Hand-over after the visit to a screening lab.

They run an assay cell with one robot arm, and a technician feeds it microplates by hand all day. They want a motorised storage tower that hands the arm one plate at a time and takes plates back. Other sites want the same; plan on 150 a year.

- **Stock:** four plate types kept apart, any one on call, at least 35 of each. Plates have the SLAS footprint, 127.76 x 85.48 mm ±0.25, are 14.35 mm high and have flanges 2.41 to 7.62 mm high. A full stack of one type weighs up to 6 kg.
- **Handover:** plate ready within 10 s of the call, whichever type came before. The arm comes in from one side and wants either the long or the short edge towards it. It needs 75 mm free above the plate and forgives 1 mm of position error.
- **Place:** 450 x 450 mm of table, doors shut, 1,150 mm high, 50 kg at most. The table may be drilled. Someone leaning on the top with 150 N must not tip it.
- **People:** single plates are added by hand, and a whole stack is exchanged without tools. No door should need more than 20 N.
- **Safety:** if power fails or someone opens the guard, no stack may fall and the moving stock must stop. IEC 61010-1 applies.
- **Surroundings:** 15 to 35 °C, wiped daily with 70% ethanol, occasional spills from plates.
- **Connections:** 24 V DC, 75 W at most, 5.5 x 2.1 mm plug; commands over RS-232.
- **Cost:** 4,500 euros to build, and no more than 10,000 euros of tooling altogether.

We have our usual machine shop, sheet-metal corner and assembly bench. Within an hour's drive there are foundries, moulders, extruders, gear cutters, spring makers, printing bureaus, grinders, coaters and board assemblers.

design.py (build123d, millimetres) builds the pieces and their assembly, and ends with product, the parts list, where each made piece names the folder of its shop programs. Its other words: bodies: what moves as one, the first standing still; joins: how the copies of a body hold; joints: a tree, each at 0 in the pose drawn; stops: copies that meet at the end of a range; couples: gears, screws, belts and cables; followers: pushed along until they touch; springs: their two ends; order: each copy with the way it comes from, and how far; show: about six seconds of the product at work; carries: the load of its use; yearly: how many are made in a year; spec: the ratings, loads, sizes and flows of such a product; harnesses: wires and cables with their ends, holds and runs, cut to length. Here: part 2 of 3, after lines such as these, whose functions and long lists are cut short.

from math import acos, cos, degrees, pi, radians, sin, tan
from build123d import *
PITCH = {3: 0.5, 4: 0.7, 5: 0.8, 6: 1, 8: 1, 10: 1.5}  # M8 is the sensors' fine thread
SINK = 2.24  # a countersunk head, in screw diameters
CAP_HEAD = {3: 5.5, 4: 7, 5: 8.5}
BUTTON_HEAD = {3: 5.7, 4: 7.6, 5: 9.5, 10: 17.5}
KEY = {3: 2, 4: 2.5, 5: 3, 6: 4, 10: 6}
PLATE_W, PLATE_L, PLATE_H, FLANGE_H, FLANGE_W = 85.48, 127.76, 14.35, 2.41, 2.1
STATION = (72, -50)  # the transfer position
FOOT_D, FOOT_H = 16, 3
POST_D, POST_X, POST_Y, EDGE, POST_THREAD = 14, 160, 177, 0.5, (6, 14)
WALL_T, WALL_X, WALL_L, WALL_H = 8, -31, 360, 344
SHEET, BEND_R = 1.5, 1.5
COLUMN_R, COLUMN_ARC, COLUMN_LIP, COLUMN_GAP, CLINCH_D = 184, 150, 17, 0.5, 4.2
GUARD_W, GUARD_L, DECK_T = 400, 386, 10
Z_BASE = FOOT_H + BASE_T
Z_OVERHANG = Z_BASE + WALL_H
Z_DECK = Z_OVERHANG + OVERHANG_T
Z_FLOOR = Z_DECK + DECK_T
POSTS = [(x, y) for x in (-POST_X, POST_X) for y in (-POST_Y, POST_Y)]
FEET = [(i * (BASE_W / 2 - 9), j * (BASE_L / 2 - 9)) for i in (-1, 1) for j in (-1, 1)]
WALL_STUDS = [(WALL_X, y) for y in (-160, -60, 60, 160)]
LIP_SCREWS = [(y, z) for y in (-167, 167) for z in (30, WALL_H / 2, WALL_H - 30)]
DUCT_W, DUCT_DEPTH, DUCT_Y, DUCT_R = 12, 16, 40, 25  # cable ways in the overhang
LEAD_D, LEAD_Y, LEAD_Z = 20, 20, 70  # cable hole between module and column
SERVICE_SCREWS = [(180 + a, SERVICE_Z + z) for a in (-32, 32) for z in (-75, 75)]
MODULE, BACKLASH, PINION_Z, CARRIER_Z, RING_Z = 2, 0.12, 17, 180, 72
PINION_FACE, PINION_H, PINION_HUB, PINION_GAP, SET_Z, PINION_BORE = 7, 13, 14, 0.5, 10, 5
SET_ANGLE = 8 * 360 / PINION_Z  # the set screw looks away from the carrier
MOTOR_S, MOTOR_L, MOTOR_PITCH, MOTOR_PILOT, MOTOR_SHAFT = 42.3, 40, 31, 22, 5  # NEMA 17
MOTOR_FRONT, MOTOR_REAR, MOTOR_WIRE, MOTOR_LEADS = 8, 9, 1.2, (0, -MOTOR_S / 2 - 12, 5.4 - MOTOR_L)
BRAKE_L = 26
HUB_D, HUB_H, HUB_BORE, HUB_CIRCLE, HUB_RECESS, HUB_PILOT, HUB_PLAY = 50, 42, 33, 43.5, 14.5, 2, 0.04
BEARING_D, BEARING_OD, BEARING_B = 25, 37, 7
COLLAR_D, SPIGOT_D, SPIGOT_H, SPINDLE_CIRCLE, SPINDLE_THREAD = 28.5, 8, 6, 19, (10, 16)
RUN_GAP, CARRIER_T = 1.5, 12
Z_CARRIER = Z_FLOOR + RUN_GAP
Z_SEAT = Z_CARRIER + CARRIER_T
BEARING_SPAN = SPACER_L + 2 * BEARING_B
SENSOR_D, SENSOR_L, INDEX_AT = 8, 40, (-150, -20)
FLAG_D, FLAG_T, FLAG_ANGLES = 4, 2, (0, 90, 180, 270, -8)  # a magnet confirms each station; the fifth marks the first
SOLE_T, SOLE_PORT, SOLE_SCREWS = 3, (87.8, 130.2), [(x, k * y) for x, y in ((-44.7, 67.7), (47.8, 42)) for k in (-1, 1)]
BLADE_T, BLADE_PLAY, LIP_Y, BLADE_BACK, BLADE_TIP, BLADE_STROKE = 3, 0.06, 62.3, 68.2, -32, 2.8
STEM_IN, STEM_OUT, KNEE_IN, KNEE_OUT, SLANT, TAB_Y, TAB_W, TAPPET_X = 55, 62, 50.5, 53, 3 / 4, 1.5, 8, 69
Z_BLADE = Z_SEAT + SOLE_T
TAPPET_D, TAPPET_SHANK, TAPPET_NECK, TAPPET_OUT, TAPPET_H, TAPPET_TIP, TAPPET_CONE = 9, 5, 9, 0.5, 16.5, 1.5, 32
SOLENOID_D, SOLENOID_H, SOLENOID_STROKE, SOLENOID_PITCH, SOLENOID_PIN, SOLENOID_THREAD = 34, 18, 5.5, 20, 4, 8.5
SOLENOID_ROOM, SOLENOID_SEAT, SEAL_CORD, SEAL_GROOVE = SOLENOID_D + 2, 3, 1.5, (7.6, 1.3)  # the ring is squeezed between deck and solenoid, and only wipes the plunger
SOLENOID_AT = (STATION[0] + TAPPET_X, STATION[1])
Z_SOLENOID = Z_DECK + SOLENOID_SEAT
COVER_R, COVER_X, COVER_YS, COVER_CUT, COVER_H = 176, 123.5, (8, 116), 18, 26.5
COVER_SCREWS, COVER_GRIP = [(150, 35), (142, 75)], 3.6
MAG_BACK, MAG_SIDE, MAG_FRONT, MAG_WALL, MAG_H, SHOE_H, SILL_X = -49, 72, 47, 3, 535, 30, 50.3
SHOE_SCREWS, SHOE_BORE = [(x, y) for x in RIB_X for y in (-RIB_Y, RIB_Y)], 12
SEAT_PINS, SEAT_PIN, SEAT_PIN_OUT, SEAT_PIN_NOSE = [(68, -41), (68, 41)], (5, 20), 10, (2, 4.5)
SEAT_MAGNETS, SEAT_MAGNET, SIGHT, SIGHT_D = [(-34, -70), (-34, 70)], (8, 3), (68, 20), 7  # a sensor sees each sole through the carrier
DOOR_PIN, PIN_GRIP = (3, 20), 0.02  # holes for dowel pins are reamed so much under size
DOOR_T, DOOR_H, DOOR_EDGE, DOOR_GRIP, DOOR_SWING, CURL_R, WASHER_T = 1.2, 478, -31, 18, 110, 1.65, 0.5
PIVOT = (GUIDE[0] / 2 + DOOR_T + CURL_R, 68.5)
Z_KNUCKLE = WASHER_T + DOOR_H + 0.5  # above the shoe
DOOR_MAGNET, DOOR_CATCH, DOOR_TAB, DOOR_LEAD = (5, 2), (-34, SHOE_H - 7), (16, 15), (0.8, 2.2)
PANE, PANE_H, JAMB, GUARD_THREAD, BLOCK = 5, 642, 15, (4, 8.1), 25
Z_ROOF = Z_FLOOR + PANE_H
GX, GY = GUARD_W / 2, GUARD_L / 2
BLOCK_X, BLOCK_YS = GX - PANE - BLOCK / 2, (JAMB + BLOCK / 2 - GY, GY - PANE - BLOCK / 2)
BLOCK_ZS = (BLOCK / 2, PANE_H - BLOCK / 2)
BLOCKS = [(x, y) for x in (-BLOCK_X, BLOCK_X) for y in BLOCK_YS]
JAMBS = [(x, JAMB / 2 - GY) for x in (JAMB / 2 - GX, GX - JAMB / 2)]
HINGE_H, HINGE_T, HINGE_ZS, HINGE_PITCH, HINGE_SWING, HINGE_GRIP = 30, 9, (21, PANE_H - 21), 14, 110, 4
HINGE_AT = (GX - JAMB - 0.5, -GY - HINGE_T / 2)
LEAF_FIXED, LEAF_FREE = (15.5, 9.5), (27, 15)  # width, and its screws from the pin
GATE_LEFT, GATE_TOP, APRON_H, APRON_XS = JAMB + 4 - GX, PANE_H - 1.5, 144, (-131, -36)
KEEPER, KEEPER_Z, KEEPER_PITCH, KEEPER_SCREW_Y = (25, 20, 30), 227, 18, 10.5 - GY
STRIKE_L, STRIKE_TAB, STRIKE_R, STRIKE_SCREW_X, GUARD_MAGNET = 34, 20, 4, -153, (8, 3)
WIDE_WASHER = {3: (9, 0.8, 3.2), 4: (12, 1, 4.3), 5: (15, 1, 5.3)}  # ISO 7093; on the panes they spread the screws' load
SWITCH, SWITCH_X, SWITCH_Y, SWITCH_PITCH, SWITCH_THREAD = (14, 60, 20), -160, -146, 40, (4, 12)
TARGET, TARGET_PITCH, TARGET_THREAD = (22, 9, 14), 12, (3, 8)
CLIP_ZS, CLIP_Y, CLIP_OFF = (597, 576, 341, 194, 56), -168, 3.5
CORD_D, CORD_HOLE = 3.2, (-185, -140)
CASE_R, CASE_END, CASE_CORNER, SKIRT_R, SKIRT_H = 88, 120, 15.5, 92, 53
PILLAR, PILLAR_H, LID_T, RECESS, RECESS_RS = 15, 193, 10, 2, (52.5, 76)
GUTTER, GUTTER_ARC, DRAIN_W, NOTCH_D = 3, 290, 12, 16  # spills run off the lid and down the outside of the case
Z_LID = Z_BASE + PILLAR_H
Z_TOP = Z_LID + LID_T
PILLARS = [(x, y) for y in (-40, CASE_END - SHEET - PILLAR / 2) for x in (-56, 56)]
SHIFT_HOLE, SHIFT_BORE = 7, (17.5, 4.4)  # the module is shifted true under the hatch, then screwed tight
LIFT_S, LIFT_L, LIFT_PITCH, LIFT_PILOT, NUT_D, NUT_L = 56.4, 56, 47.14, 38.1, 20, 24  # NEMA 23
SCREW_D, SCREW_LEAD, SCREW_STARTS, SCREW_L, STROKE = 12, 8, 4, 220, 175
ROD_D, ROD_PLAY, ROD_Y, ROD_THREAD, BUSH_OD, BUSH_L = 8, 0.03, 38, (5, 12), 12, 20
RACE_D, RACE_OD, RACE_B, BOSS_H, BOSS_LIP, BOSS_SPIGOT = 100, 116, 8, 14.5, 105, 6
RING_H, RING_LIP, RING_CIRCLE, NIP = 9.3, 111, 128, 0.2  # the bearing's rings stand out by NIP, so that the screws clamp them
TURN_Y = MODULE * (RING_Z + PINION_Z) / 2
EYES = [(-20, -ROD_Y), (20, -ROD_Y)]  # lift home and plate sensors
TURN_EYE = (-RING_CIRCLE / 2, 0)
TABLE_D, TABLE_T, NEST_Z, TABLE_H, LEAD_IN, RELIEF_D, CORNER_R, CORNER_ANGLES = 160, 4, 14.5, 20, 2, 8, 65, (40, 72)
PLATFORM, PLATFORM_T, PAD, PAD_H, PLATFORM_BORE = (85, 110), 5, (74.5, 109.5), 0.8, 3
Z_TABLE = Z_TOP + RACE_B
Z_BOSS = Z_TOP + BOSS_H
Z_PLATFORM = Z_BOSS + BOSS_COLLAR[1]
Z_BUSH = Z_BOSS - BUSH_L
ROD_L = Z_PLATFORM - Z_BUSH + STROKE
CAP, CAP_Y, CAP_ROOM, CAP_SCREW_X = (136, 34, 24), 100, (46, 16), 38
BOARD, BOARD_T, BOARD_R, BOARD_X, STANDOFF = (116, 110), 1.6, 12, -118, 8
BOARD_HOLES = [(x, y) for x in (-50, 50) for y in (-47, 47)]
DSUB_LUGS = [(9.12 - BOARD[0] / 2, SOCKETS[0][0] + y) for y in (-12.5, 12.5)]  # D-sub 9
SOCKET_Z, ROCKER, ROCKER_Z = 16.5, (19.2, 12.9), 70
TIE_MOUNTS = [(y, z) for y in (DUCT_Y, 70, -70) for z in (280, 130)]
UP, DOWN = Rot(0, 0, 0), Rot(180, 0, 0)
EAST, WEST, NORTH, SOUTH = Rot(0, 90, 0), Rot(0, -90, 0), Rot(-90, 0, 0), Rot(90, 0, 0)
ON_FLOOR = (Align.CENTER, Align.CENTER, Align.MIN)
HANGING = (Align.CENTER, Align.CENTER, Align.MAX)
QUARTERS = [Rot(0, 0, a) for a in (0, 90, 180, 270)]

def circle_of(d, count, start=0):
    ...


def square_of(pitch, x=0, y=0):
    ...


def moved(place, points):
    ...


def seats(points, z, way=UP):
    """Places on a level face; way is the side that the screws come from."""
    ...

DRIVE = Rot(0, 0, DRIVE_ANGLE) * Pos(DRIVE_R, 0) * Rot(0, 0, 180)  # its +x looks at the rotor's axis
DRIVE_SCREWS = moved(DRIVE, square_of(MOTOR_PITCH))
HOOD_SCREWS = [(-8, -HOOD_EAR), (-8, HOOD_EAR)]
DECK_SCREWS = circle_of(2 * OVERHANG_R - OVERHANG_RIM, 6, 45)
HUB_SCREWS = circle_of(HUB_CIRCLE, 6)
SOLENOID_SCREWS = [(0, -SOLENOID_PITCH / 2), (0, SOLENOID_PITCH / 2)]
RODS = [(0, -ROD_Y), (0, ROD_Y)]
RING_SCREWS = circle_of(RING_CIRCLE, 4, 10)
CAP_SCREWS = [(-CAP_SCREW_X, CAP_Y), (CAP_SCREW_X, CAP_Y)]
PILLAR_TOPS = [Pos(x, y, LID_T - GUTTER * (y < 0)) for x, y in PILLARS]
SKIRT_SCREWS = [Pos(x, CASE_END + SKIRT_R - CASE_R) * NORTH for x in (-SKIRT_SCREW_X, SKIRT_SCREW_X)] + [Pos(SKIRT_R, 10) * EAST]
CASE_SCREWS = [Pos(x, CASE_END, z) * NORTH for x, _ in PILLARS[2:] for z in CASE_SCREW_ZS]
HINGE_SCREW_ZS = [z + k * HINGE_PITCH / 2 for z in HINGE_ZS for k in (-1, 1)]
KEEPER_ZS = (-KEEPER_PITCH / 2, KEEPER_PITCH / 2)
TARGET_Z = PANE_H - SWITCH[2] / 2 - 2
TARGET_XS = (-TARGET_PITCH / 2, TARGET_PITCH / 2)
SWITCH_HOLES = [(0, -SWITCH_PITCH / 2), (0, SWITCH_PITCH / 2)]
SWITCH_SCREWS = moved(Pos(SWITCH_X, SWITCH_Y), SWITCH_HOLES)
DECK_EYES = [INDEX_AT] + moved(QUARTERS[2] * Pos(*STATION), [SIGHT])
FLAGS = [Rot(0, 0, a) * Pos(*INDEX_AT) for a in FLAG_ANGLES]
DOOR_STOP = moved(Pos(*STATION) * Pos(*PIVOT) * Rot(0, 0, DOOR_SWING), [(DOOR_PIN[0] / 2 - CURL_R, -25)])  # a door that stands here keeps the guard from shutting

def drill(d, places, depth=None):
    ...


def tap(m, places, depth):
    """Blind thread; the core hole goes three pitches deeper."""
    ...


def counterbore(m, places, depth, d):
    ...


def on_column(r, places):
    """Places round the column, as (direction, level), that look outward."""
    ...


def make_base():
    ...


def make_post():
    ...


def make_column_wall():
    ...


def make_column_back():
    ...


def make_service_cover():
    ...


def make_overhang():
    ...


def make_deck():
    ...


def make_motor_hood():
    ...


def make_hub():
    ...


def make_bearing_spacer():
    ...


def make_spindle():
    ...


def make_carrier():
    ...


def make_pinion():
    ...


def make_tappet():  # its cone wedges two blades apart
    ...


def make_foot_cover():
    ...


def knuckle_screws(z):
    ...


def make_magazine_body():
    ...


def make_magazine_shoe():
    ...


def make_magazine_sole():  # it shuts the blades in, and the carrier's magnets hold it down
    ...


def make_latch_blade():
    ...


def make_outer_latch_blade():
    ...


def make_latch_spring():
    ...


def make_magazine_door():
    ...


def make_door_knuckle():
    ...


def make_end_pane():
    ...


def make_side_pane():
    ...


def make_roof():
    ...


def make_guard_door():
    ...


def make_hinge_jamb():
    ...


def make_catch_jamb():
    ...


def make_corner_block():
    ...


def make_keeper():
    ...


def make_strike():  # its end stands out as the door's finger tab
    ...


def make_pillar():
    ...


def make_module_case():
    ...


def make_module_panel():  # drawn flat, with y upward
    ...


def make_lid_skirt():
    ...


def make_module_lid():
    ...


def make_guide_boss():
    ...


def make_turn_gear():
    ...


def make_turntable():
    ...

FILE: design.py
def make_platform():
    with BuildPart() as platform:
        with BuildSketch():
            RectangleRounded(*PLATFORM, 15)
        extrude(amount=PLATFORM_T)
        with BuildSketch():  # the pad enters the SBS plate's skirt
            RectangleRounded(*PAD, 12)
        extrude(amount=PLATFORM_T + PAD_H)
        counterbore(5, seats(RODS + [(0, 0)], PLATFORM_T + PAD_H), PLATFORM_BORE, 10.5)  # rods and screw find their places before these are tightened
        drill(7, seats(EYES[1:], 0))
        drill(FLAG_D + 0.1, seats(EYES[:1], 0, DOWN), FLAG_T)
    return platform.part


def make_guide_rod():
    with BuildPart() as rod:
        Cylinder((ROD_D - ROD_PLAY) / 2, ROD_L, align=HANGING)
        chamfer(rod.edges().filter_by(GeomType.CIRCLE), EDGE)
        tap(ROD_THREAD[0], [UP, Pos(0, 0, -ROD_L) * DOWN], ROD_THREAD[1])
    return rod.part


def make_pinion_cap():
    with BuildPart() as cap:
        with BuildSketch():
            RectangleRounded(*CAP[:2], 5)
        extrude(amount=CAP[2])
        with BuildSketch(), Locations((0, TURN_Y - CAP_Y)):
            Circle(CAP_ROOM[0] / 2)
        extrude(amount=CAP_ROOM[1], mode=Mode.SUBTRACT)
        tap(4, seats([(x, 0) for x, _ in CAP_SCREWS], 0, DOWN), 12)
    return cap.part


def make_control_board():
    with BuildPart() as board:
        with BuildSketch():
            RectangleRounded(*BOARD, BOARD_R)
        extrude(amount=BOARD_T)
        drill(3.2, seats(BOARD_HOLES + DSUB_LUGS, BOARD_T))
    return board.part


# ---- Bought parts

def make_screw(kind, m, length):
    """ISO4762 cap, ISO10642 countersunk, ISO7380 button head or ISO4026 set screw."""
    r = m / 2
    if kind == "ISO4762":
        head = [(r, 0), (CAP_HEAD[m] / 2, 0), (CAP_HEAD[m] / 2, m)]
    elif kind == "ISO7380":
        head = [(r, 0), (BUTTON_HEAD[m] / 2, 0), (0.46 * BUTTON_HEAD[m], 0.22 * m), (0.42 * m, 0.55 * m)]
    else:
        head = [(r, r - SINK * r), (SINK * r, 0)] if kind == "ISO10642" else [(r, 0)]
    top = head[-1][1]
    with BuildPart() as screw:
        with BuildSketch(Plane.XZ):
            Polygon((0, -length), (0.8 * r, -length), (r, 0.2 * r - length), *head, (0, top), align=None)
        revolve(axis=Axis.Z)
        with BuildSketch(Plane.XY.offset(top)):
            RegularPolygon(KEY[m] * {"ISO4762": 0.62, "ISO4026": 0.38}.get(kind, 0.5), 6, major_radius=False)
        extrude(amount=-0.4 * m, mode=Mode.SUBTRACT)
    return screw.part


def make_round(d, h, bore=0):
    """Dowel pin, magnet, washer, bush, bearing ring or sensor."""
    with BuildPart() as piece:
        Cylinder(d / 2, h, align=ON_FLOOR)
        if bore:
            Hole(bore / 2)
    return piece.part


def make_seat_pin():
    (d, length), (tip, nose) = SEAT_PIN, SEAT_PIN_NOSE
    with BuildPart() as pin:
        Cylinder(d / 2, length - nose, align=ON_FLOOR)
        chamfer(pin.edges().sort_by(Axis.Z)[0], 0.2)
        with Locations((0, 0, length - nose)):
            Cone(d / 2, tip / 2, nose, align=ON_FLOOR)
    return pin.part


def make_foot():
    with BuildPart() as foot:
        Cone(0.42 * FOOT_D, FOOT_D / 2, FOOT_H, align=HANGING)
    return foot.part


def make_nut(m, flats, h):
    with BuildPart() as nut:
        with BuildSketch():
            RegularPolygon(flats / 2, 6, major_radius=False)
        extrude(amount=h)
        Hole(m / 2)
    return nut.part


def make_clinch_nut():
    with BuildPart() as nut:
        Cylinder(3.15, 1.5, align=ON_FLOOR)
        Cylinder(CLINCH_D / 2, 0.9, align=HANGING)
        Hole(1.5)
    return nut.part


def make_standoff():
    with BuildPart() as standoff:
        with BuildSketch():
            RegularPolygon(2.75, 6, major_radius=False, rotation=30)
        extrude(amount=STANDOFF)
        Cylinder(1.2, 0.75, align=HANGING)
        with Locations((0, 0, -0.75)):
            Cylinder(1.5, 5.25, align=HANGING)
        drill(3, [Pos(0, 0, STANDOFF)], 6)
    return standoff.part


def make_stepper(side, length, pitch, pilot, m, depth, bore, bore_depth):
    with BuildPart() as motor:
        Box(side, side, length, align=HANGING)
        chamfer(motor.edges().filter_by(Axis.Z), 4.5)
        Cylinder(pilot / 2, 2, align=ON_FLOOR)
        drill(m, seats(square_of(pitch), 0), depth)
        drill(bore, [UP], bore_depth)
    return motor.part


def make_stepper_body(mode):
    """The two end caps (SUBTRACT) or the stator between them (INTERSECT)."""
    with BuildPart() as body:
        add(make_stepper(MOTOR_S, MOTOR_L, MOTOR_PITCH, MOTOR_PILOT, 3, 4.5, MOTOR_SHAFT + 0.2, 7))
        with Locations((0, -MOTOR_S / 2, MOTOR_LEADS[2])):
            Box(4 * MOTOR_WIRE + 1.5, 4, MOTOR_WIRE + 1.5, mode=Mode.SUBTRACT)
        with Locations((0, 0, -MOTOR_FRONT)):
            Box(MOTOR_S, MOTOR_S, MOTOR_L - MOTOR_FRONT - MOTOR_REAR, align=HANGING, mode=mode)
    return body.part


def make_index_brake():
    with BuildPart() as brake:
        with Locations((0, 0, -MOTOR_L)):
            Box(MOTOR_S, MOTOR_S, BRAKE_L, align=HANGING)
        chamfer(brake.edges().filter_by(Axis.Z), 4.5)
    return brake.part


def make_stepper_leads():
    with BuildPart() as leads:
        with Locations(Pos(MOTOR_LEADS) * SOUTH), GridLocations(1.05 * MOTOR_WIRE, 1, 4, 1):
            Cylinder(MOTOR_WIRE / 2, 14, align=HANGING)
    return leads.part


def make_stepper_shaft():
    with BuildPart() as shaft:
        with Locations((0, 0, 24)):
            Cylinder(MOTOR_SHAFT / 2, 30.8, align=HANGING)
        with Locations((MOTOR_SHAFT / 2, 0, 24)):
            Box(1, MOTOR_SHAFT, 15, align=HANGING, mode=Mode.SUBTRACT)
    return shaft.part


def make_lift_motor():
    with BuildPart() as motor:
        add(make_stepper(LIFT_S, LIFT_L, LIFT_PITCH, LIFT_PILOT, 5, 7, NUT_D + 0.2, NUT_L + 0.1))
        drill(SCREW_D + 1, [UP])
    return motor.part


def make_lift_screw():
    with BuildPart() as screw:
        Cylinder(SCREW_D / 2, SCREW_L, align=HANGING)
        drill(5, [UP], 13)
    return screw.part


def make_solenoid():
    with BuildPart() as solenoid:
        Cylinder(SOLENOID_D / 2, SOLENOID_H, align=HANGING)
        drill(SOLENOID_PIN + 0.1, [UP])
        with Locations((0, 0, -3)):  # room for the plunger's collar
            Cylinder(SOLENOID_PIN + 0.2, SOLENOID_STROKE + 3, align=HANGING, mode=Mode.SUBTRACT)
        drill(3, seats(SOLENOID_SCREWS, 0), SOLENOID_THREAD)
    return solenoid.part


def make_solenoid_plunger():
    with BuildPart() as plunger:
        with Locations((0, 0, -SOLENOID_H - SOLENOID_STROKE)):
            Cylinder(SOLENOID_D / 2 - 2, 2.5, align=HANGING)
            Cylinder(SOLENOID_PIN / 2, SOLENOID_H + SOLENOID_STROKE + Z_FLOOR - Z_SOLENOID - 0.1, align=ON_FLOOR)
        with Locations((0, 0, -6 - SOLENOID_STROKE)):
            Cylinder(SOLENOID_PIN, 2, align=ON_FLOOR)
    return plunger.part


def make_plunger_seal():
    with BuildPart() as seal:
        Torus((SOLENOID_PIN + SEAL_CORD) / 2, SEAL_CORD / 2)
    return seal.part


def make_hinge_leaf(side):
    """Leaf of a stop hinge about its pin: side 1 is the fixed leaf, -1 the free one."""
    (width, screws), r = LEAF_FIXED if side > 0 else LEAF_FREE, HINGE_T / 2
    with BuildPart() as leaf:
        with BuildSketch():
            Polygon((0, 0), (side * r * tan(radians(HINGE_SWING / 2)), -r), (side * width, -r), (side * width, r), (0, r), align=None)
            Circle(r + 0.2, mode=Mode.SUBTRACT)
        extrude(amount=HINGE_H / 2, both=True)
        for z in (-HINGE_H / 3, HINGE_H / 3) if side > 0 else (0,):
            with Locations((0, 0, z)):
                Cylinder(r, HINGE_H / 3 - 0.1)
                Box(side * side * r + 1, r, HINGE_H / 3 - 0.1, align=(Align.MIN if side > 0 else Align.MAX, Align.MIN, Align.CENTER))
        Cylinder(2 if side > 0 else 2.05, HINGE_H - 0.1, mode=Mode.ADD if side > 0 else Mode.SUBTRACT)
        counterbore(3, [Pos(side * screws, -r, k * HINGE_PITCH / 2) * SOUTH for k in (-1, 1)], HINGE_T - HINGE_GRIP, 6)
    return leaf.part


def make_housing(size, m, depth, places):
    """The safety switch or its actuator."""
    with BuildPart() as housing:
        Box(*size)
        fillet(housing.edges(), 1)
        drill(m, places, depth)
    return housing.part


def make_cable_clip():
    with BuildPart() as clip:
        Box(1.5, 22, 9, align=(Align.MIN, Align.CENTER, Align.CENTER))
        with Locations((CLIP_OFF, -4, 0)):
            Cylinder(CORD_D / 2 + 1.5, 9)
            Hole(CORD_D / 2)
    return clip.part


def make_tie_mount():
    with BuildPart() as mount:
        Box(19, 19, 1.5, align=ON_FLOOR)
        Box(9, 9, 5, align=ON_FLOOR)
        with Locations((0, 0, 2.5)):
            Box(9, 4.5, 2, mode=Mode.SUBTRACT)
    return mount.part


def make_grommet():
    with BuildPart() as grommet:
        with Locations((0, 0, 1), (0, 0, -SHEET - 1)):
            Cylinder(LEAD_D / 2 + 2.5, 2)
        fillet(grommet.edges().filter_by(GeomType.CIRCLE), 0.8)
        Cylinder(LEAD_D / 2, SHEET, align=HANGING)
        Hole(7.5)
    return grommet.part


def make_rocker():
    with BuildPart() as rocker:
        Box(21, 15, 2, align=ON_FLOOR)
        Box(19, 12.7, 11, align=HANGING)
        with BuildSketch(Plane.XZ):
            Polygon((-8.3, 2), (8.3, 2), (8.3, 5), (-8.3, 3), align=None)
        extrude(amount=5, both=True)
        with Locations((-3.5, 0, -11), (3.5, 0, -11)):
            Box(0.8, 4.8, 6.1, align=HANGING)
    return rocker.part


def make_microplate():
    with BuildPart() as plate:
        for inset, h, mode in ((0, FLANGE_H, Mode.ADD), (FLANGE_W, PLATE_H, Mode.ADD), (FLANGE_W + 1, 1.5, Mode.SUBTRACT)):
            with BuildSketch():
                RectangleRounded(PLATE_W - 2 * inset, PLATE_L - 2 * inset, 3.2)
            extrude(amount=h, mode=mode)
        with Locations((0, 0, PLATE_H)), GridLocations(9, 9, 8, 12):
            Hole(3.4, 11)
    return plate.part


SCREWS = {
    "Post screw": ("ISO10642", 6, 20), "Wall foot screw": ("ISO10642", 4, 16), "Wall top screw": ("ISO4762", 4, 25), "Column screw": ("ISO10642", 3, 12),
    "Deck screw": ("ISO10642", 5, 20), "Hub screw": ("ISO10642", 3, 16), "Deck unit screw": ("ISO10642", 3, 14), "Hood screw": ("ISO7380", 4, 12),
    "Spindle screw": ("ISO7380", 10, 16), "Carrier screw": ("ISO4762", 5, 16), "Set screw": ("ISO4026", 3, 5), "Cover screw": ("ISO4762", 4, 12),
    "Shoe screw": ("ISO4762", 3, 25), "Knuckle screw": ("ISO10642", 3, 6), "Guard foot screw": ("ISO7380", 4, 16), "Pane screw": ("ISO7380", 4, 12),
    "Hinge screw": ("ISO4762", 3, 14), "Keeper screw": ("ISO7380", 3, 20), "Strike screw": ("ISO7380", 3, 12), "Actuator screw": ("ISO7380", 3, 12),
    "Pillar screw": ("ISO10642", 5, 20), "Case screw": ("ISO7380", 3, 8), "Lift motor screw": ("ISO10642", 5, 30), "Turn screw": ("ISO10642", 3, 12),
    "Platform screw": ("ISO7380", 5, 12), "Rod stop screw": ("ISO7380", 5, 10), "Cap screw": ("ISO4762", 4, 20), "Board screw": ("ISO7380", 3, 6),
    "Switch screw": ("ISO7380", 4, 16), "Sole screw": ("ISO10642", 3, 8), "Service screw": ("ISO7380", 3, 6), "Module screw": ("ISO7380", 5, 16),
    "Hinge bolt": ("ISO4762", 3, 16),
}
BAYS = [turn * Pos(*STATION, Z_SEAT) for turn in QUARTERS]
HOOD = Pos(0, 0, Z_DECK) * DRIVE
MOTORS = [HOOD * Rot(0, 0, 90), Pos(STATION[0], STATION[1] + TURN_Y, Z_LID) * Rot(0, 0, -90)]
GATE = Pos(0, PANE - GY, Z_FLOOR)  # on the guard door's inner face

if __name__ == "__main__":
    screw = {name: make_screw(*size) for name, size in SCREWS.items()}
    post, spring, tappet, cover, pinion = make_post(), make_latch_spring(), make_tappet(), make_foot_cover(), make_pinion()
    body, shoe, door, knuckle = make_magazine_body(), make_magazine_shoe(), make_magazine_door(), make_door_knuckle()
    sole, blade, outer_blade, seat_magnet = make_magazine_sole(), make_latch_blade(), make_outer_latch_blade(), make_round(*SEAT_MAGNET)
    wide = {m: make_round(*size) for m, size in WIDE_WASHER.items()}
    on_washer = {m: Pos(0, 0, size[1]) for m, size in WIDE_WASHER.items()}
    end_pane, block, pillar, rod, clip, mount = make_end_pane(), make_corner_block(), make_pillar(), make_guide_rod(), make_cable_clip(), make_tie_mount()
    caps, stator, shaft, pigtail = make_stepper_body(Mode.SUBTRACT), make_stepper_body(Mode.INTERSECT), make_stepper_shaft(), make_stepper_leads()
    inner, outer = make_round(28.8, BEARING_B, BEARING_D), make_round(BEARING_OD, BEARING_B, 29.2)
    foot, sensor, flag, magnet = make_foot(), make_round(SENSOR_D, SENSOR_L), make_round(FLAG_D, FLAG_T), make_round(*DOOR_MAGNET)
    seat_pin, door_pin, washer, bush = make_seat_pin(), make_round(*DOOR_PIN), make_round(7, WASHER_T, 3.2), make_round(BUSH_OD, BUSH_L, ROD_D)
    sensor_nut, nut, clinch, standoff = make_nut(8, 13, 4), make_nut(3, 5.5, 4), make_clinch_nut(), make_standoff()
    fixed_leaf, free_leaf = make_hinge_leaf(1), make_hinge_leaf(-1)

    module, lid, top = Pos(*STATION), Pos(*STATION, Z_LID), Pos(*STATION, Z_TOP)
    shafts = [HOOD * Rot(0, 0, SET_ANGLE), MOTORS[1] * Rot(0, 0, 180)]
    pinions = [s * Pos(0, 0, DECK_T + PINION_GAP) for s in shafts]
    tops = [bay * Pos(0, 0, SHOE_H) for bay in BAYS]
    latches = [bay * Pos(0, 0, SOLE_T + BLADE_T / 2) * side for bay in BAYS for side in (UP, DOWN)]
    bearings = [Pos(0, 0, Z_DECK - z) for z in (BEARING_B, BEARING_SPAN)]
    guard, boards = Pos(0, 0, Z_FLOOR), moved(Pos(BOARD_X, 0), BOARD_HOLES)
    corners = [guard * Pos(x, y, z) * Rot(0, 0, {(1, 1): 0, (0, 1): 90, (0, 0): 180, (1, 0): 270}[x > 0, y > 0]) * (UP if z > BLOCK else Rot(180, 0, -90))
               for x, y in BLOCKS for z in BLOCK_ZS]
    hinges = [guard * Pos(*HINGE_AT, z) for z in HINGE_ZS]
    keeper = GATE * Pos(JAMB - GX, SHEET, KEEPER_Z)
    eyes = [top * s for s in seats(EYES, BOSS_H, DOWN)]
    halls = [Pos(*INDEX_AT, Z_FLOOR) * DOWN, top * Pos(*TURN_EYE, -RECESS - 0.2) * DOWN, eyes[0]]
    floor, platform, shifts = Pos(0, 0, Z_BASE), Pos(*STATION, Z_PLATFORM), [module * s for s in seats(PILLARS, FOOT_H + SHIFT_BORE[1], DOWN)]
    pane_seats = [guard * Pos(x * GX, y, z) * way for x, way in ((-1, WEST), (1, EAST)) for y in BLOCK_YS for z in BLOCK_ZS]
    pane_seats += [guard * Pos(x, GY, z) * NORTH for x in (-BLOCK_X, BLOCK_X) for z in BLOCK_ZS] + seats(BLOCKS + JAMBS, Z_ROOF + PANE)
    switch_seats, hinge_seats = seats(SWITCH_SCREWS, Z_ROOF + PANE), [GATE * Pos(HINGE_AT[0] - LEAF_FREE[1], 0, z) * NORTH for z in HINGE_SCREW_ZS]
    strike_seats = [GATE * Pos(STRIKE_SCREW_X, -PANE, KEEPER_Z + z) * SOUTH for z in KEEPER_ZS]
    target_seats = [GATE * Pos(SWITCH_X + x, -PANE, TARGET_Z) * SOUTH for x in TARGET_XS]

    assembly = Compound(children=[
        Pos(0, 0, FOOT_H) * make_base(),  # Base-1
        *[s * foot for s in seats(FEET, FOOT_H)],  # Rubber foot
        *[s * post for s in seats(POSTS, Z_BASE)],  # Post
        *[s * screw["Post screw"] for s in seats(POSTS, FOOT_H, DOWN) + seats(POSTS, Z_FLOOR)],  # Post screw
        Pos(WALL_X, 0, Z_BASE) * make_column_wall(),  # Column wall-1
        *[s * screw["Wall foot screw"] for s in seats(WALL_STUDS, FOOT_H, DOWN)],  # Wall foot screw
        floor * make_column_back(),  # Column back-1
        *[Pos(WALL_X - WALL_T / 2 - SHEET, y, Z_BASE + z) * WEST * clinch for y, z in LIP_SCREWS],  # Clinch nut
        *[floor * s * DOWN * clinch for s in on_column(COLUMN_R - SHEET, SERVICE_SCREWS)],  # Clinch nut
        floor * make_service_cover(),  # Service cover-1
        *[floor * s * screw["Service screw"] for s in on_column(COLUMN_R + SHEET, SERVICE_SCREWS)],  # Service screw
        *[Pos(WALL_X + WALL_T / 2, y, Z_BASE + z) * EAST * screw["Column screw"] for y, z in LIP_SCREWS],  # Column screw
        Pos(0, 0, Z_OVERHANG) * make_overhang(),  # Overhang-1
        *[s * screw["Wall top screw"] for s in seats(WALL_STUDS, Z_DECK - 7)],  # Wall top screw
        Pos(0, 0, Z_DECK) * make_deck(),  # Deck-1
        *[s * screw["Deck screw"] for s in seats(DECK_SCREWS, Z_FLOOR)],  # Deck screw
        Pos(0, 0, Z_DECK + HUB_PILOT) * make_hub(),  # Hub-1
        *[s * screw["Hub screw"] for s in seats(HUB_SCREWS, Z_FLOOR)],  # Hub screw
        *[b * outer for b in bearings],  # Bearing outer ring
        *[b * inner for b in bearings],  # Bearing inner ring
        bearings[0] * DOWN * make_bearing_spacer(),  # Bearing spacer-1
        Pos(0, 0, Z_DECK) * make_spindle(),  # Spindle-1
        bearings[1] * DOWN * make_round(28, 2.5, 10.5),  # Spindle washer-1
        bearings[1] * Pos(0, 0, -2.5) * DOWN * screw["Spindle screw"],  # Spindle screw-1
        MOTORS[0] * caps,  # Index motor-1
        MOTORS[0] * stator,  # Index stator-1
        MOTORS[0] * pigtail,  # Index leads-1
        MOTORS[0] * make_index_brake(),  # Index brake-1
        shafts[0] * shaft,  # Index shaft-1
        MOTORS[1] * caps,  # Stepper motor-1
        MOTORS[1] * stator,  # Stepper stator-1
        MOTORS[1] * pigtail,  # Stepper leads-1
        shafts[1] * shaft,  # Stepper shaft-1
        *[p * pinion for p in pinions],  # Pinion
        *[p * Pos(PINION_HUB / 2, 0, SET_Z) * EAST * screw["Set screw"] for p in pinions],  # Set screw
        HOOD * make_motor_hood(),  # Motor hood-1
        *[HOOD * s * screw["Hood screw"] for s in seats(HOOD_SCREWS, -4, DOWN)],  # Hood screw
        Pos(*SOLENOID_AT, Z_SOLENOID) * make_solenoid(),  # Solenoid-1
        Pos(*SOLENOID_AT, Z_SOLENOID) * make_solenoid_plunger(),  # Solenoid plunger-1
        Pos(*SOLENOID_AT, Z_SOLENOID + SEAL_GROOVE[1] / 2) * make_plunger_seal(),  # Plunger seal-1
        *[s * screw["Deck unit screw"] for s in seats(DRIVE_SCREWS + moved(Pos(*SOLENOID_AT), SOLENOID_SCREWS), Z_FLOOR)],  # Deck unit screw
        Pos(0, 0, Z_CARRIER) * make_carrier(),  # Carrier-1
        *[s * screw["Carrier screw"] for s in seats(circle_of(SPINDLE_CIRCLE, 4), Z_SEAT - 5)],  # Carrier screw
        *[bay * s * seat_pin for bay in BAYS for s in seats(SEAT_PINS, SEAT_PIN_OUT - SEAT_PIN[1])],  # Seat pin
        *[bay * Pos(TAPPET_X, 0, -CARRIER_T - TAPPET_OUT) * tappet for bay in BAYS],  # Tappet
        *[bay * s * seat_magnet for bay in BAYS for s in seats(SEAT_MAGNETS, 0, DOWN)],  # Seat magnet
        *[turn * Pos(0, 0, Z_SEAT) * cover for turn in QUARTERS],  # Foot cover
        *[turn * s * screw["Cover screw"] for turn in QUARTERS for s in seats(COVER_SCREWS, Z_SEAT + COVER_GRIP)],  # Cover screw
        *[turn * s * door_pin for turn in QUARTERS for s in seats(DOOR_STOP, Z_SEAT + COVER_H - DOOR_PIN[1] / 2)],  # Door stop
        *[bay * shoe for bay in BAYS],  # Magazine shoe
        *[bay * Pos(0, 0, SOLE_T) * blade for bay in BAYS],  # Latch blade
        *[bay * Pos(0, 0, SOLE_T) * outer_blade for bay in BAYS],  # Outer latch blade
        *[place * Pos(TAPPET_X, TAB_Y + TAB_W) * NORTH * spring for place in latches],  # Latch spring
        *[bay * sole for bay in BAYS],  # Magazine sole
        *[bay * s * screw["Sole screw"] for bay in BAYS for s in seats(SOLE_SCREWS, 0, DOWN)],  # Sole screw
        *[t * body for t in tops],  # Magazine body
        *[bay * s * screw["Shoe screw"] for bay in BAYS for s in seats(SHOE_SCREWS, SHOE_BORE, DOWN)],  # Shoe screw
        *[t * Pos(0, 0, WASHER_T) * door for t in tops],  # Magazine door
        *[t * Pos(*PIVOT) * washer for t in tops],  # Door washer
        *[t * Pos(0, 0, Z_KNUCKLE) * knuckle for t in tops],  # Door knuckle
        *[t * s * screw["Knuckle screw"] for t in tops for s in knuckle_screws(Z_KNUCKLE)],  # Knuckle screw
        *[t * Pos(*PIVOT, z - DOOR_PIN[1] / 2) * door_pin for t in tops for z in (0, Z_KNUCKLE)],  # Door pin
        *[bay * Pos(SILL_X, *DOOR_CATCH) * WEST * magnet for bay in BAYS],  # Door magnet
        *[guard * Pos(x, 0) * Rot(0, 0, 90) * SOUTH * end_pane for x in (-GX, GX - PANE)],  # End pane
        guard * Pos(0, GY) * SOUTH * make_side_pane(),  # Side pane-1
        Pos(0, 0, Z_ROOF) * make_roof(),  # Roof-1
        guard * Pos(*JAMBS[0]) * make_catch_jamb(),  # Catch jamb-1
        guard * Pos(*JAMBS[1]) * make_hinge_jamb(),  # Hinge jamb-1
        *[c * block for c in corners[:2]],  # Grey corner block
        *[c * block for c in corners[2:]],  # Corner block
        *[s * screw["Guard foot screw"] for s in seats(BLOCKS + JAMBS, Z_DECK, DOWN)],  # Guard foot screw
        *[s * wide[4] for s in pane_seats + switch_seats],  # Pane washer
        *[s * on_washer[4] * screw["Pane screw"] for s in pane_seats],  # Pane screw
        GATE * SOUTH * make_guard_door(),  # Guard door-1
        *[h * fixed_leaf for h in hinges],  # Hinge fixed leaf
        *[h * free_leaf for h in hinges],  # Hinge free leaf
        *[guard * Pos(HINGE_AT[0] + LEAF_FIXED[1], -GY - HINGE_GRIP, z) * SOUTH * screw["Hinge screw"] for z in HINGE_SCREW_ZS],  # Hinge screw
        *[s * Pos(0, 0, -PANE - HINGE_GRIP) * DOWN * screw["Hinge bolt"] for s in hinge_seats],  # Hinge bolt
        *[s * wide[3] for s in hinge_seats + strike_seats + target_seats],  # Guard washer
        *[s * on_washer[3] * nut for s in hinge_seats],  # Hinge nut
        keeper * make_keeper(),  # Keeper-1
        keeper * Pos(KEEPER[0] / 2, 0) * NORTH * make_round(*GUARD_MAGNET),  # Guard magnet-1
        *[guard * Pos(-GX, KEEPER_SCREW_Y, KEEPER_Z + z) * WEST * screw["Keeper screw"] for z in KEEPER_ZS],  # Keeper screw
        GATE * Pos(0, 0, KEEPER_Z) * make_strike(),  # Strike-1
        *[s * on_washer[3] * screw["Strike screw"] for s in strike_seats],  # Strike screw
        *[GATE * Pos(STRIKE_SCREW_X, SHEET, KEEPER_Z + z) * NORTH * nut for z in KEEPER_ZS],  # Strike nut
        Pos(SWITCH_X, SWITCH_Y, Z_ROOF - SWITCH[2] / 2) * make_housing(SWITCH, *SWITCH_THREAD, seats(SWITCH_HOLES, SWITCH[2] / 2)),  # Safety switch-1
        *[s * on_washer[4] * screw["Switch screw"] for s in switch_seats],  # Switch screw
        GATE * Pos(SWITCH_X, TARGET[1] / 2, TARGET_Z) * make_housing(TARGET, *TARGET_THREAD, [Pos(x, -TARGET[1] / 2) * SOUTH for x in TARGET_XS]),  # Switch actuator-1
        *[s * on_washer[3] * screw["Actuator screw"] for s in target_seats],  # Actuator screw
        *[guard * Pos(PANE - GX, CLIP_Y + 4, z) * clip for z in CLIP_ZS],  # Cable clip
        *[module * s * pillar for s in seats(PILLARS, Z_BASE)],  # Pillar
        *[lid * s * screw["Pillar screw"] for s in PILLAR_TOPS],  # Pillar screw
        *[s * wide[5] for s in shifts],  # Module washer
        *[s * on_washer[5] * screw["Module screw"] for s in shifts],  # Module screw
        module * floor * make_module_case(),  # Module case-1
        module * floor * Pos(0, CASE_END + SHEET) * SOUTH * make_module_panel(),  # Module panel-1
        top * make_lid_skirt(),  # Lid skirt-1
        *[module * floor * Pos(0, SHEET) * s * screw["Case screw"] for s in CASE_SCREWS],  # Case screw
        *[top * Pos(0, 0, -LID_T / 2) * s * screw["Case screw"] for s in SKIRT_SCREWS],  # Case screw
        Pos(STATION[0] - CASE_R, LEAD_Y, Z_BASE + LEAD_Z) * WEST * make_grommet(),  # Grommet-1
        lid * make_module_lid(),  # Module lid-1
        top * make_guide_boss(),  # Guide boss-1
        *[module * s * bush for s in seats(RODS, Z_BUSH)],  # Guide bush
        top * make_round(105.6, RACE_B, RACE_D),  # Table bearing inner ring-1
        top * make_round(RACE_OD, RACE_B, 105.8),  # Table bearing outer ring-1
        module * Pos(0, 0, Z_TABLE - NIP) * make_turn_gear(),  # Turn gear-1
        module * Pos(0, 0, Z_TABLE) * make_turntable(),  # Turntable-1
        *[top * s * screw["Turn screw"] for s in seats(square_of(MOTOR_PITCH, 0, TURN_Y), -RECESS) + seats(RING_SCREWS, RACE_B + TABLE_T)],  # Turn screw
        lid * make_lift_motor(),  # Lift motor-1
        lid * DOWN * make_round(NUT_D, NUT_L, SCREW_D),  # Lift nut-1
        platform * make_lift_screw(),  # Lift screw-1
        *[top * s * screw["Lift motor screw"] for s in seats(square_of(LIFT_PITCH), BOSS_H)],  # Lift motor screw
        platform * make_platform(),  # Platform-1
        *[platform * s * rod for s in seats(RODS, 0)],  # Guide rod
        *[platform * s * screw["Platform screw"] for s in seats(RODS + [(0, 0)], PLATFORM_T + PAD_H - PLATFORM_BORE)],  # Platform screw
        *[platform * s * screw["Rod stop screw"] for s in seats(RODS, -ROD_L, DOWN)],  # Rod stop screw
        top * Pos(0, CAP_Y) * make_pinion_cap(),  # Pinion cap-1
        *[lid * s * screw["Cap screw"] for s in seats(CAP_SCREWS, 0, DOWN)],  # Cap screw
        *[h * sensor for h in halls],  # Home sensor
        eyes[1] * sensor,  # Plate sensor-1
        Pos(*DECK_EYES[1], Z_FLOOR) * DOWN * sensor,  # Magazine sensor-1
        *[s * sensor_nut for s in seats(DECK_EYES, Z_DECK, DOWN) + [lid * s for s in seats([TURN_EYE] + EYES, 0, DOWN)]],  # Sensor nut
        *[s * flag for s in (top * Pos(*TURN_EYE, RACE_B - NIP - RING_H), platform * Pos(*EYES[0]))],  # Home magnet
        *[Pos(0, 0, Z_CARRIER) * s * flag for s in FLAGS],  # Home magnet
        *[s * standoff for s in seats(boards, Z_BASE)],  # Standoff
        Pos(BOARD_X, 0, Z_BASE + STANDOFF) * make_control_board(),  # Control board-1
        *[s * screw["Board screw"] for s in seats(boards, Z_BASE + STANDOFF + BOARD_T)],  # Board screw
        Pos(-COLUMN_R, 0, Z_BASE + ROCKER_Z) * WEST * Rot(0, 0, 90) * make_rocker(),  # Power switch-1
        *[Pos(WALL_X - WALL_T / 2, y, z) * WEST * Rot(0, 0, 90) * mount for y, z in TIE_MOUNTS],  # Tie mount
        module * Pos(0, 0, Z_TABLE + NEST_Z) * make_microplate(),  # Microplate-1
    ])


def made(folder, material, finish, **more):
    return {"folder": folder, "material": material, "finish": finish, **more}


def unit(name, material, finish, grams, *threads, **more):
    return {"bought": name, "material": material, "finish": finish, "grams": grams, "threads": list(threads), **more}


def thread(d, points, top, bottom, male=False, pitch=None):
    return [{"male": male, "d": d, "pitch": pitch or PITCH[d], "from": [x, y, top], "to": [x, y, bottom]} for x, y in points]


def copies(name, first, last=None):
    return [f"{name}-{k}" for k in range(first, (last or first) + 1)]


def share(name, count, k):
    """The copies that belong to magazine k."""
    return copies(name, count * (k - 1) + 1, count * k)


def put(names, way=(0, 0, 1), travel=40, **more):
    return {"put": [names] if isinstance(names, str) else names, "from": list(way), "travel": travel, **more}


def lead(name, *path):
    return {"put": [name], "path": [list(move) for move in path]}


def in_bay(k, x, y, z):
    return [round(v, 3) for v in (BAYS[k - 1] * Pos(x, y, z)).position]


def bay_way(k, x, y):
    return [round(v) for v in moved(QUARTERS[k - 1], [(x, y)])[0]] + [0]


def hinge(name, on, at, axis=(0, 0, 1), **more):
    return {"name": name, "type": "hinge", "on": on, "moves": name, "at": list(at), "axis": list(axis), **more}


def slide(name, on, at, travel, axis=(0, 0, 1), **more):
    return {**hinge(name, on, at, axis, **more), "type": "slide", "range": [0, travel]}


ALU, PROFILE, POM = "aluminium 6061-T6", "aluminium 6063-T6", "acetal (POM)"
STEEL, STAINLESS, FERRITIC = "steel DC01", "stainless steel 303", "stainless steel 430"
WHITE, SATIN, BLACK = "white paint", "aluminium", "black anodised aluminium"
STEPPER = "NEMA stepper motor 17, 42 x 40, D shaft 5, 0.42 N m"
BRAKED = "NEMA stepper motor 17, 42 x 40, D shaft 5, 0.42 N m, with power-off brake 24 V 5 W, 0.5 N m"
LIFT = "non-captive linear stepper 23, 56 x 56, Tr12 x 8 (P2), 220 long, 24 V 1.2 A, 250 N at 40 mm/s, 80 N at 120 mm/s"
SOLENOID = "low-profile push solenoid 24 V 24 W at 25% duty, 34 x 18, stroke 5.5, 20 N, potted coil, return spring 2 N"
EYE = "diffuse photoelectric sensor M8 x 1 x 40, NPN, 24 V 0.4 W, with leads"
RACE = "thin section bearing 100 x 116 x 8, four-point, 9.4 kN"
HINGE = "polyamide stop hinge 30 x 42, 110 degrees"
BELOW, LEFT, RIGHT, FRONT, REAR = (0, 0, -1), (-1, 0, 0), (1, 0, 0), (0, -1, 0), (0, 1, 0)
MAGAZINES = (1, 2, 3, 4)
INDEX, TURN, FEED = -CARRIER_Z / PINION_Z, -RING_Z / PINION_Z, 360 / SCREW_LEAD  # motor degrees for a degree or a millimetre
LATCHES = [(2 * k - n, k, side, f"{name}-{k}") for k in MAGAZINES for n, side, name in ((1, 1, "Latch blade"), (0, -1, "Outer latch blade"))]
AT_GATE = {k: {"index motor": INDEX * (360 - 90 * k), "guard": HINGE_SWING} for k in MAGAZINES}
TOUCH = Z_BLADE + BLADE_T - PLATE_H - Z_PLATFORM - PLATFORM_T  # lift at which the plate takes the stack off the blades
PICK = Z_TABLE + NEST_Z - Z_PLATFORM - PLATFORM_T  # lift at which the platform meets the plate
UNSEAT, CARRY = SEAT_PIN_OUT + 1, COVER_H + 1.5  # a magazine slides off its pins; the hand raises it over its foot cover and takes it out through the guard door
Z_OUT = Z_SEAT + SHOE_H + MAG_H + CARRY + 1  # a plate is out of the magazine's open top


def lift_to(height, seconds):
    return {"move": {"lift motor": FEED * height, "plate": height - PICK}, "seconds": seconds}


def plug(ref, **more):
    return {"board": "Control board-1", "ref": ref, "keyed": "label", **more}


def leads(copy, at, out, row=REAR, pitch=1.7):
    return {"on": copy, "by": "lead", "at": list(at), "out": list(out), "row": list(row), "pitch": pitch}


def hold(at, along=BELOW, **how):
    return {"at": list(at), "along": list(along), **how}


def wall_tie(k, d):
    return hold((WALL_X - WALL_T / 2 - 5 - d / 2, *TIE_MOUNTS[k - 1]), tie=f"Tie mount-{k}")


def wires(end, ref, nets, size, colours, amps):
    return [[net, f"{ref}.{k}", f"{end}.{k}", f"{size} {colour}", amps] for k, (net, colour) in enumerate(zip(nets, colours), 1)]


def motor_wires(end, ref):
    return wires(end, ref, [f"{end.upper()}_{phase}" for phase in ("A2", "A1", "B1", "B2")], "AWG24", ("black", "green", "red", "blue"), 1.2)


def sensor_wires(end, ref):
    return wires(end, ref, ("SENSOR_24V", end.upper(), "GND"), "AWG26", ("brown", "black", "blue"), 0.02)


def through_grommet(z):
    return [[x, LEAD_Y, Z_BASE + LEAD_Z + z] for x in (STATION[0] - CASE_R + 5, WALL_X - WALL_T / 2)]


def motor_leads(copy, motor, at=MOTOR_LEADS):
    out, row = moved(Rot(motor.orientation), [(0, -1), (-1, 0)])
    return leads(copy, (motor * Pos(at)).position, (*out, 0), (*row, 0))


def eye_leads(copy, eye, top):
    return leads(copy, (STATION[0] + eye[0], STATION[1] + eye[1], top - SENSOR_L), BELOW, pitch=1.2)

Z_DUCT, X_CORD = Z_DECK - DUCT_DEPTH + 4, PANE + CLIP_OFF - GX
CLIPS = {f"c{k}": hold((X_CORD, CLIP_Y, Z_FLOOR + z), by=f"Cable clip-{k}", after=f"Cable clip-{k}") for k, z in enumerate(CLIP_ZS, 1)}
HARNESSES = [
    {"name": "Module motors", "after": "Board screw-1",
     "ends": {"J8": plug("J8"), "J9": plug("J9"), "lift": leads("Lift motor-1", (STATION[0] - LIFT_S / 2, STATION[1], Z_LID - LIFT_L + 6), LEFT), "turn": motor_leads("Stepper leads-1", MOTORS[1])},
     "holds": {"inside": hold((15, LEAD_Y, 115)), "outside": hold((-62, 0, 68))},
     "runs": [["lift", 100, "inside"], ["turn", 70, "inside"], {"via": ["inside", 110, *through_grommet(3), "outside"], "cover": "braid"},
              ["outside", 40, "J8"], ["outside", 50, "J9"]],
     "wires": motor_wires("turn", "J8") + motor_wires("lift", "J9")},
    {"name": "Module sensors", "after": "Board screw-1",
     "ends": {"J11": plug("J11"), "J12": plug("J12"), "J13": plug("J13"), "table_home": eye_leads("Home sensor-2", TURN_EYE, Z_TOP - RECESS - 0.2),
              "lift_home": eye_leads("Home sensor-3", EYES[0], Z_BOSS), "plate": eye_leads("Plate sensor-1", EYES[1], Z_BOSS)},
     "holds": {"inside": hold((STATION[0] + PILLARS[0][0], STATION[1] + PILLARS[0][1] + PILLAR / 2 + 2, 110), tie="Pillar-1", after="Sensor nut-3"),
               "outside": hold((-110, -40, 70))},
     "runs": [["table_home", 75, "inside"], ["lift_home", 95, "inside"], ["plate", 130, [STATION[0], -104, 160], "inside"],
              {"via": ["inside", 275, *through_grommet(-3), [-80, LEAD_Y, 85], "outside"], "cover": "braid"}, *[["outside", 50, ref] for ref in ("J11", "J12", "J13")]],
     "wires": sensor_wires("table_home", "J11") + sensor_wires("lift_home", "J12") + sensor_wires("plate", "J13")},
    {"name": "Deck", "after": "@deck",
     "ends": {**{ref: plug(ref) for ref in ("J7", "J10", "J14", "J15")}, "index": motor_leads("Index leads-1", MOTORS[0]),
              "brake": motor_leads("Index brake-1", MOTORS[0], (0, -MOTOR_S / 2, -MOTOR_L - BRAKE_L / 2)),
              **{end: leads(copy, (*at, Z_FLOOR - SENSOR_L), BELOW, pitch=1.2) for end, copy, at in zip(("rotor_home", "magazine"), ("Home sensor-1", "Magazine sensor-1"), DECK_EYES)}},
     "holds": {"upper": wall_tie(3, 6), "lower": wall_tie(4, 6), "fan": hold((-88, 58, 85))},
     "runs": [["index", 128, "upper"], ["brake", 125, "upper"], ["rotor_home", 180, "upper"], ["magazine", 145, "upper"],
              {"via": ["upper", 155, "lower", 70, "fan"], "cover": "braid"}, *[["fan", length, ref] for ref, length in (("J7", 70), ("J10", 62), ("J14", 62), ("J15", 70))]],
     "wires": motor_wires("index", "J7") + sensor_wires("rotor_home", "J10") + sensor_wires("magazine", "J14")
     + wires("brake", "J15", ("+24V", "BRAKE"), "AWG24", ("red", "grey"), 0.2)},
    {"name": "Solenoid", "after": "@deck",
     "ends": {"J6": plug("J6"), "solenoid": leads("Solenoid-1", (SOLENOID_AT[0], SOLENOID_AT[1] + SOLENOID_D / 2, Z_DUCT), REAR, RIGHT)},
     "holds": {"upper": wall_tie(1, 2.8), "lower": wall_tie(2, 2.8)},
     "runs": [["solenoid", 345, [SOLENOID_AT[0], DUCT_Y - DUCT_R, Z_DUCT], [SOLENOID_AT[0] - DUCT_R, DUCT_Y, Z_DUCT], [WALL_X - 10, DUCT_Y, Z_DUCT],
               [WALL_X - 22, DUCT_Y, Z_OVERHANG - 10], "upper", 152, "lower", 140, "J6"]],
     "wires": wires("solenoid", "J6", ("+24V", "COIL"), "AWG24", ("red", "white"), 1)},
    {"name": "Guard switch", "after": "@deck",
     "ends": {"J5": plug("J5", fitted_in_place=True), "switch": leads("Safety switch-1", (SWITCH_X, SWITCH_Y + SWITCH[1] / 2, Z_ROOF - SWITCH[2] / 2), REAR, RIGHT)},
     "holds": {**CLIPS, "upper": wall_tie(5, CORD_D), "lower": wall_tie(6, CORD_D)},
     "runs": [["switch", 120, [SWITCH_X - 15, SWITCH_Y + 50, Z_ROOF - 20], [X_CORD, CLIP_Y + 25, Z_ROOF - 30], "c1", 21, "c2", 236, "c3", 148, "c4", 139, "c5", 295,
               [*CORD_HOLE, Z_FLOOR + 10], [*CORD_HOLE, Z_DECK], [CORD_HOLE[0] * 0.85, CORD_HOLE[1] * 0.85, Z_DUCT], [CORD_HOLE[0] * 0.7, CORD_HOLE[1] * 0.7, Z_DUCT],
               "upper", 155, "lower", 165, "J5"]],
     "cables": [{"kind": "2x0.14 cable", "d": CORD_D, "from": "J5", "to": "switch", "cores": [["+5V", "1", "1", "brown", 0.01], ["SAFE", "2", "2", "blue", 0.01]]}]},
    {"name": "Power switch", "after": "Board screw-1",
     "ends": {"J3": plug("J3"), **{name: {"on": "Power switch-1", "by": "spade 4.8", "at": [14 - COLUMN_R, y, Z_BASE + ROCKER_Z], "out": list(RIGHT)} for name, y in (("in", 3.5), ("out", -3.5))}},
     "holds": {"fork": hold((-130, 0, Z_BASE + ROCKER_Z), RIGHT)},
     "runs": [["in", 30, "fork"], ["out", 30, "fork"], {"via": ["fork", 115, [-115, 25, Z_BASE + ROCKER_Z + 15], "J3"], "cover": "twisted"}],
     "wires": [["FUSED", "J3.1", "in.1", "AWG20 red", 2.5], ["+24V", "J3.2", "out.1", "AWG20 orange", 2.5]]},
]


GUARD_TAB = (GATE_LEFT - BEND_R, PANE - GY - STRIKE_TAB + 5, Z_FLOOR + KEEPER_Z)
DOOR_LIP = in_bay(4, SILL_X, DOOR_EDGE + 4, MAG_H / 2)


def act(name, joint, grip, at, by, curve):
    return {"act": name, "joint": joint, "from": curve[0][0], "to": curve[-1][0], "grip": grip, "at": list(at), "hold": "Base-1",
            "by": by, "curve": [list(point) for point in curve], "source": "worked"}


def stepper(kind):
    return [f"{kind} {name}-1" for name in ("motor", "stator", "leads", "shaft")]


def magazine_steps(k):
    return [
        put(f"Magazine shoe-{k}"), put(f"Door magnet-{k}", bay_way(k, 1, 0)), put(f"Door pin-{2 * k - 1}"), put(f"Magazine body-{k}"),
        put(share("Shoe screw", 4, k), BELOW), put([f"Latch blade-{k}", f"Outer latch blade-{k}"], BELOW), put(share("Latch spring", 2, k), BELOW),
        put(f"Magazine sole-{k}", BELOW), put(share("Sole screw", 4, k), BELOW), put(f"Door washer-{k}"), put(f"Magazine door-{k}", travel=600),
        {"group": f"knuckle {k}", "steps": [put(f"Door knuckle-{k}"), put(f"Door pin-{2 * k}", BELOW)]}, put(f"@knuckle {k}", travel=90),
        put(share("Knuckle screw", 2, k), bay_way(k, 0, 1)),
    ]


product = {
    "name": "Rotating four-magazine microplate stacker",
    "yearly": 150,
    "pieces": {
        "Base": made("base", ALU, WHITE), "Post": made("post", STAINLESS, "stainless steel"),
        "Column wall": made("column_wall", ALU, WHITE), "Column back": made("column_back", STEEL, WHITE), "Service cover": made("service_cover", STEEL, WHITE),
        "Overhang": made("overhang", ALU, WHITE), "Deck": made("deck", ALU, SATIN, threads=thread(SENSOR_D, DECK_EYES, 0, DECK_T)), "Motor hood": made("motor_hood", "PA12", "white plastic"),
        "Hub": made("hub", ALU, SATIN), "Spindle": made("spindle", STAINLESS, "stainless steel"), "Bearing spacer": made("bearing_spacer", ALU, SATIN),
        "Carrier": made("carrier", ALU, "dark grey anodised aluminium"), "Pinion": made("pinion", STAINLESS, "stainless steel"),
        "Latch blade": made("latch_blade", "stainless steel 304", "dark grey ptfe"), "Outer latch blade": made("outer_latch_blade", "stainless steel 304", "dark grey ptfe"),
        "Latch spring": made("latch_spring", "stainless steel 304", "stainless steel"), "Magazine sole": made("magazine_sole", FERRITIC, "stainless steel"),
        "Tappet": made("tappet", "phosphor bronze", "bronze"), "Foot cover": made("foot_cover", POM, "light grey plastic"),
        "Magazine shoe": made("magazine_shoe", ALU, SATIN), "Magazine body": made("magazine_body", PROFILE, SATIN),
        "Magazine door": made("magazine_door", FERRITIC, "stainless steel"), "Door knuckle": made("door_knuckle", ALU, BLACK),
        "End pane": made("end_pane", "PC", "clear"), "Side pane": made("side_pane", "PC", "clear"), "Roof": made("roof", "PC", "clear"),
        "Guard door": made("guard_door", "PC", "clear"), "Hinge jamb": made("hinge_jamb", PROFILE, SATIN),
        "Catch jamb": made("catch_jamb", PROFILE, SATIN), "Corner block": made("corner_block", ALU, BLACK),
        "Grey corner block": made("corner_block", ALU, SATIN), "Keeper": made("keeper", ALU, SATIN), "Strike": made("strike", FERRITIC, "stainless steel"),
        "Pillar": made("pillar", PROFILE, SATIN), "Module case": made("module_case", STEEL, WHITE), "Lid skirt": made("lid_skirt", STEEL, WHITE),
        "Module lid": made("module_lid", ALU, WHITE, threads=thread(SENSOR_D, [TURN_EYE], 0, LID_T - GUTTER)), "Module panel": made("module_panel", STEEL, WHITE),
        "Guide boss": made("guide_boss", ALU, SATIN, threads=thread(SENSOR_D, EYES, NIP, BOSS_H)), "Turn gear": made("turn_gear", ALU, SATIN),
        "Turntable": made("turntable", ALU, BLACK), "Platform": made("platform", ALU, SATIN), "Guide rod": made("guide_rod", STAINLESS, "ground steel"),
        "Pinion cap": made("pinion_cap", POM, "light grey plastic"), "Control board": made("control_board", "FR4", "green plastic"),
        **{name: {"bought": f"{kind} M{m}x{length}", "material": "stainless steel", "finish": "stainless steel"} for name, (kind, m, length) in SCREWS.items()},
        "Rubber foot": {"bought": "FOOT 16x3"}, "Bearing outer ring": {"bought": "BEARING 6805"}, "Bearing inner ring": {"bought": "BEARING 6805"},
        "Clinch nut": {"bought": "CLINCH M3"}, "Door pin": {"bought": "ISO2338 3x20"}, "Door washer": {"bought": "NYLON M3"},
        "Door magnet": {"bought": "MAGNET 5x2"}, "Guard magnet": {"bought": "MAGNET 8x3"}, "Home magnet": {"bought": "MAGNET 4x2"},
        "Hinge nut": {"bought": "ISO10511 M3"}, "Strike nut": {"bought": "ISO10511 M3"}, "Sensor nut": {"bought": "ISO4035 M8x1"}, "Power switch": {"bought": "SWITCH rocker"},
        "Door stop": {"bought": "ISO2338 3x20"}, "Seat magnet": {"bought": "MAGNET 8x3"}, "Plunger seal": {"bought": "ORING 4x1.5", "material": "rubber FKM"},
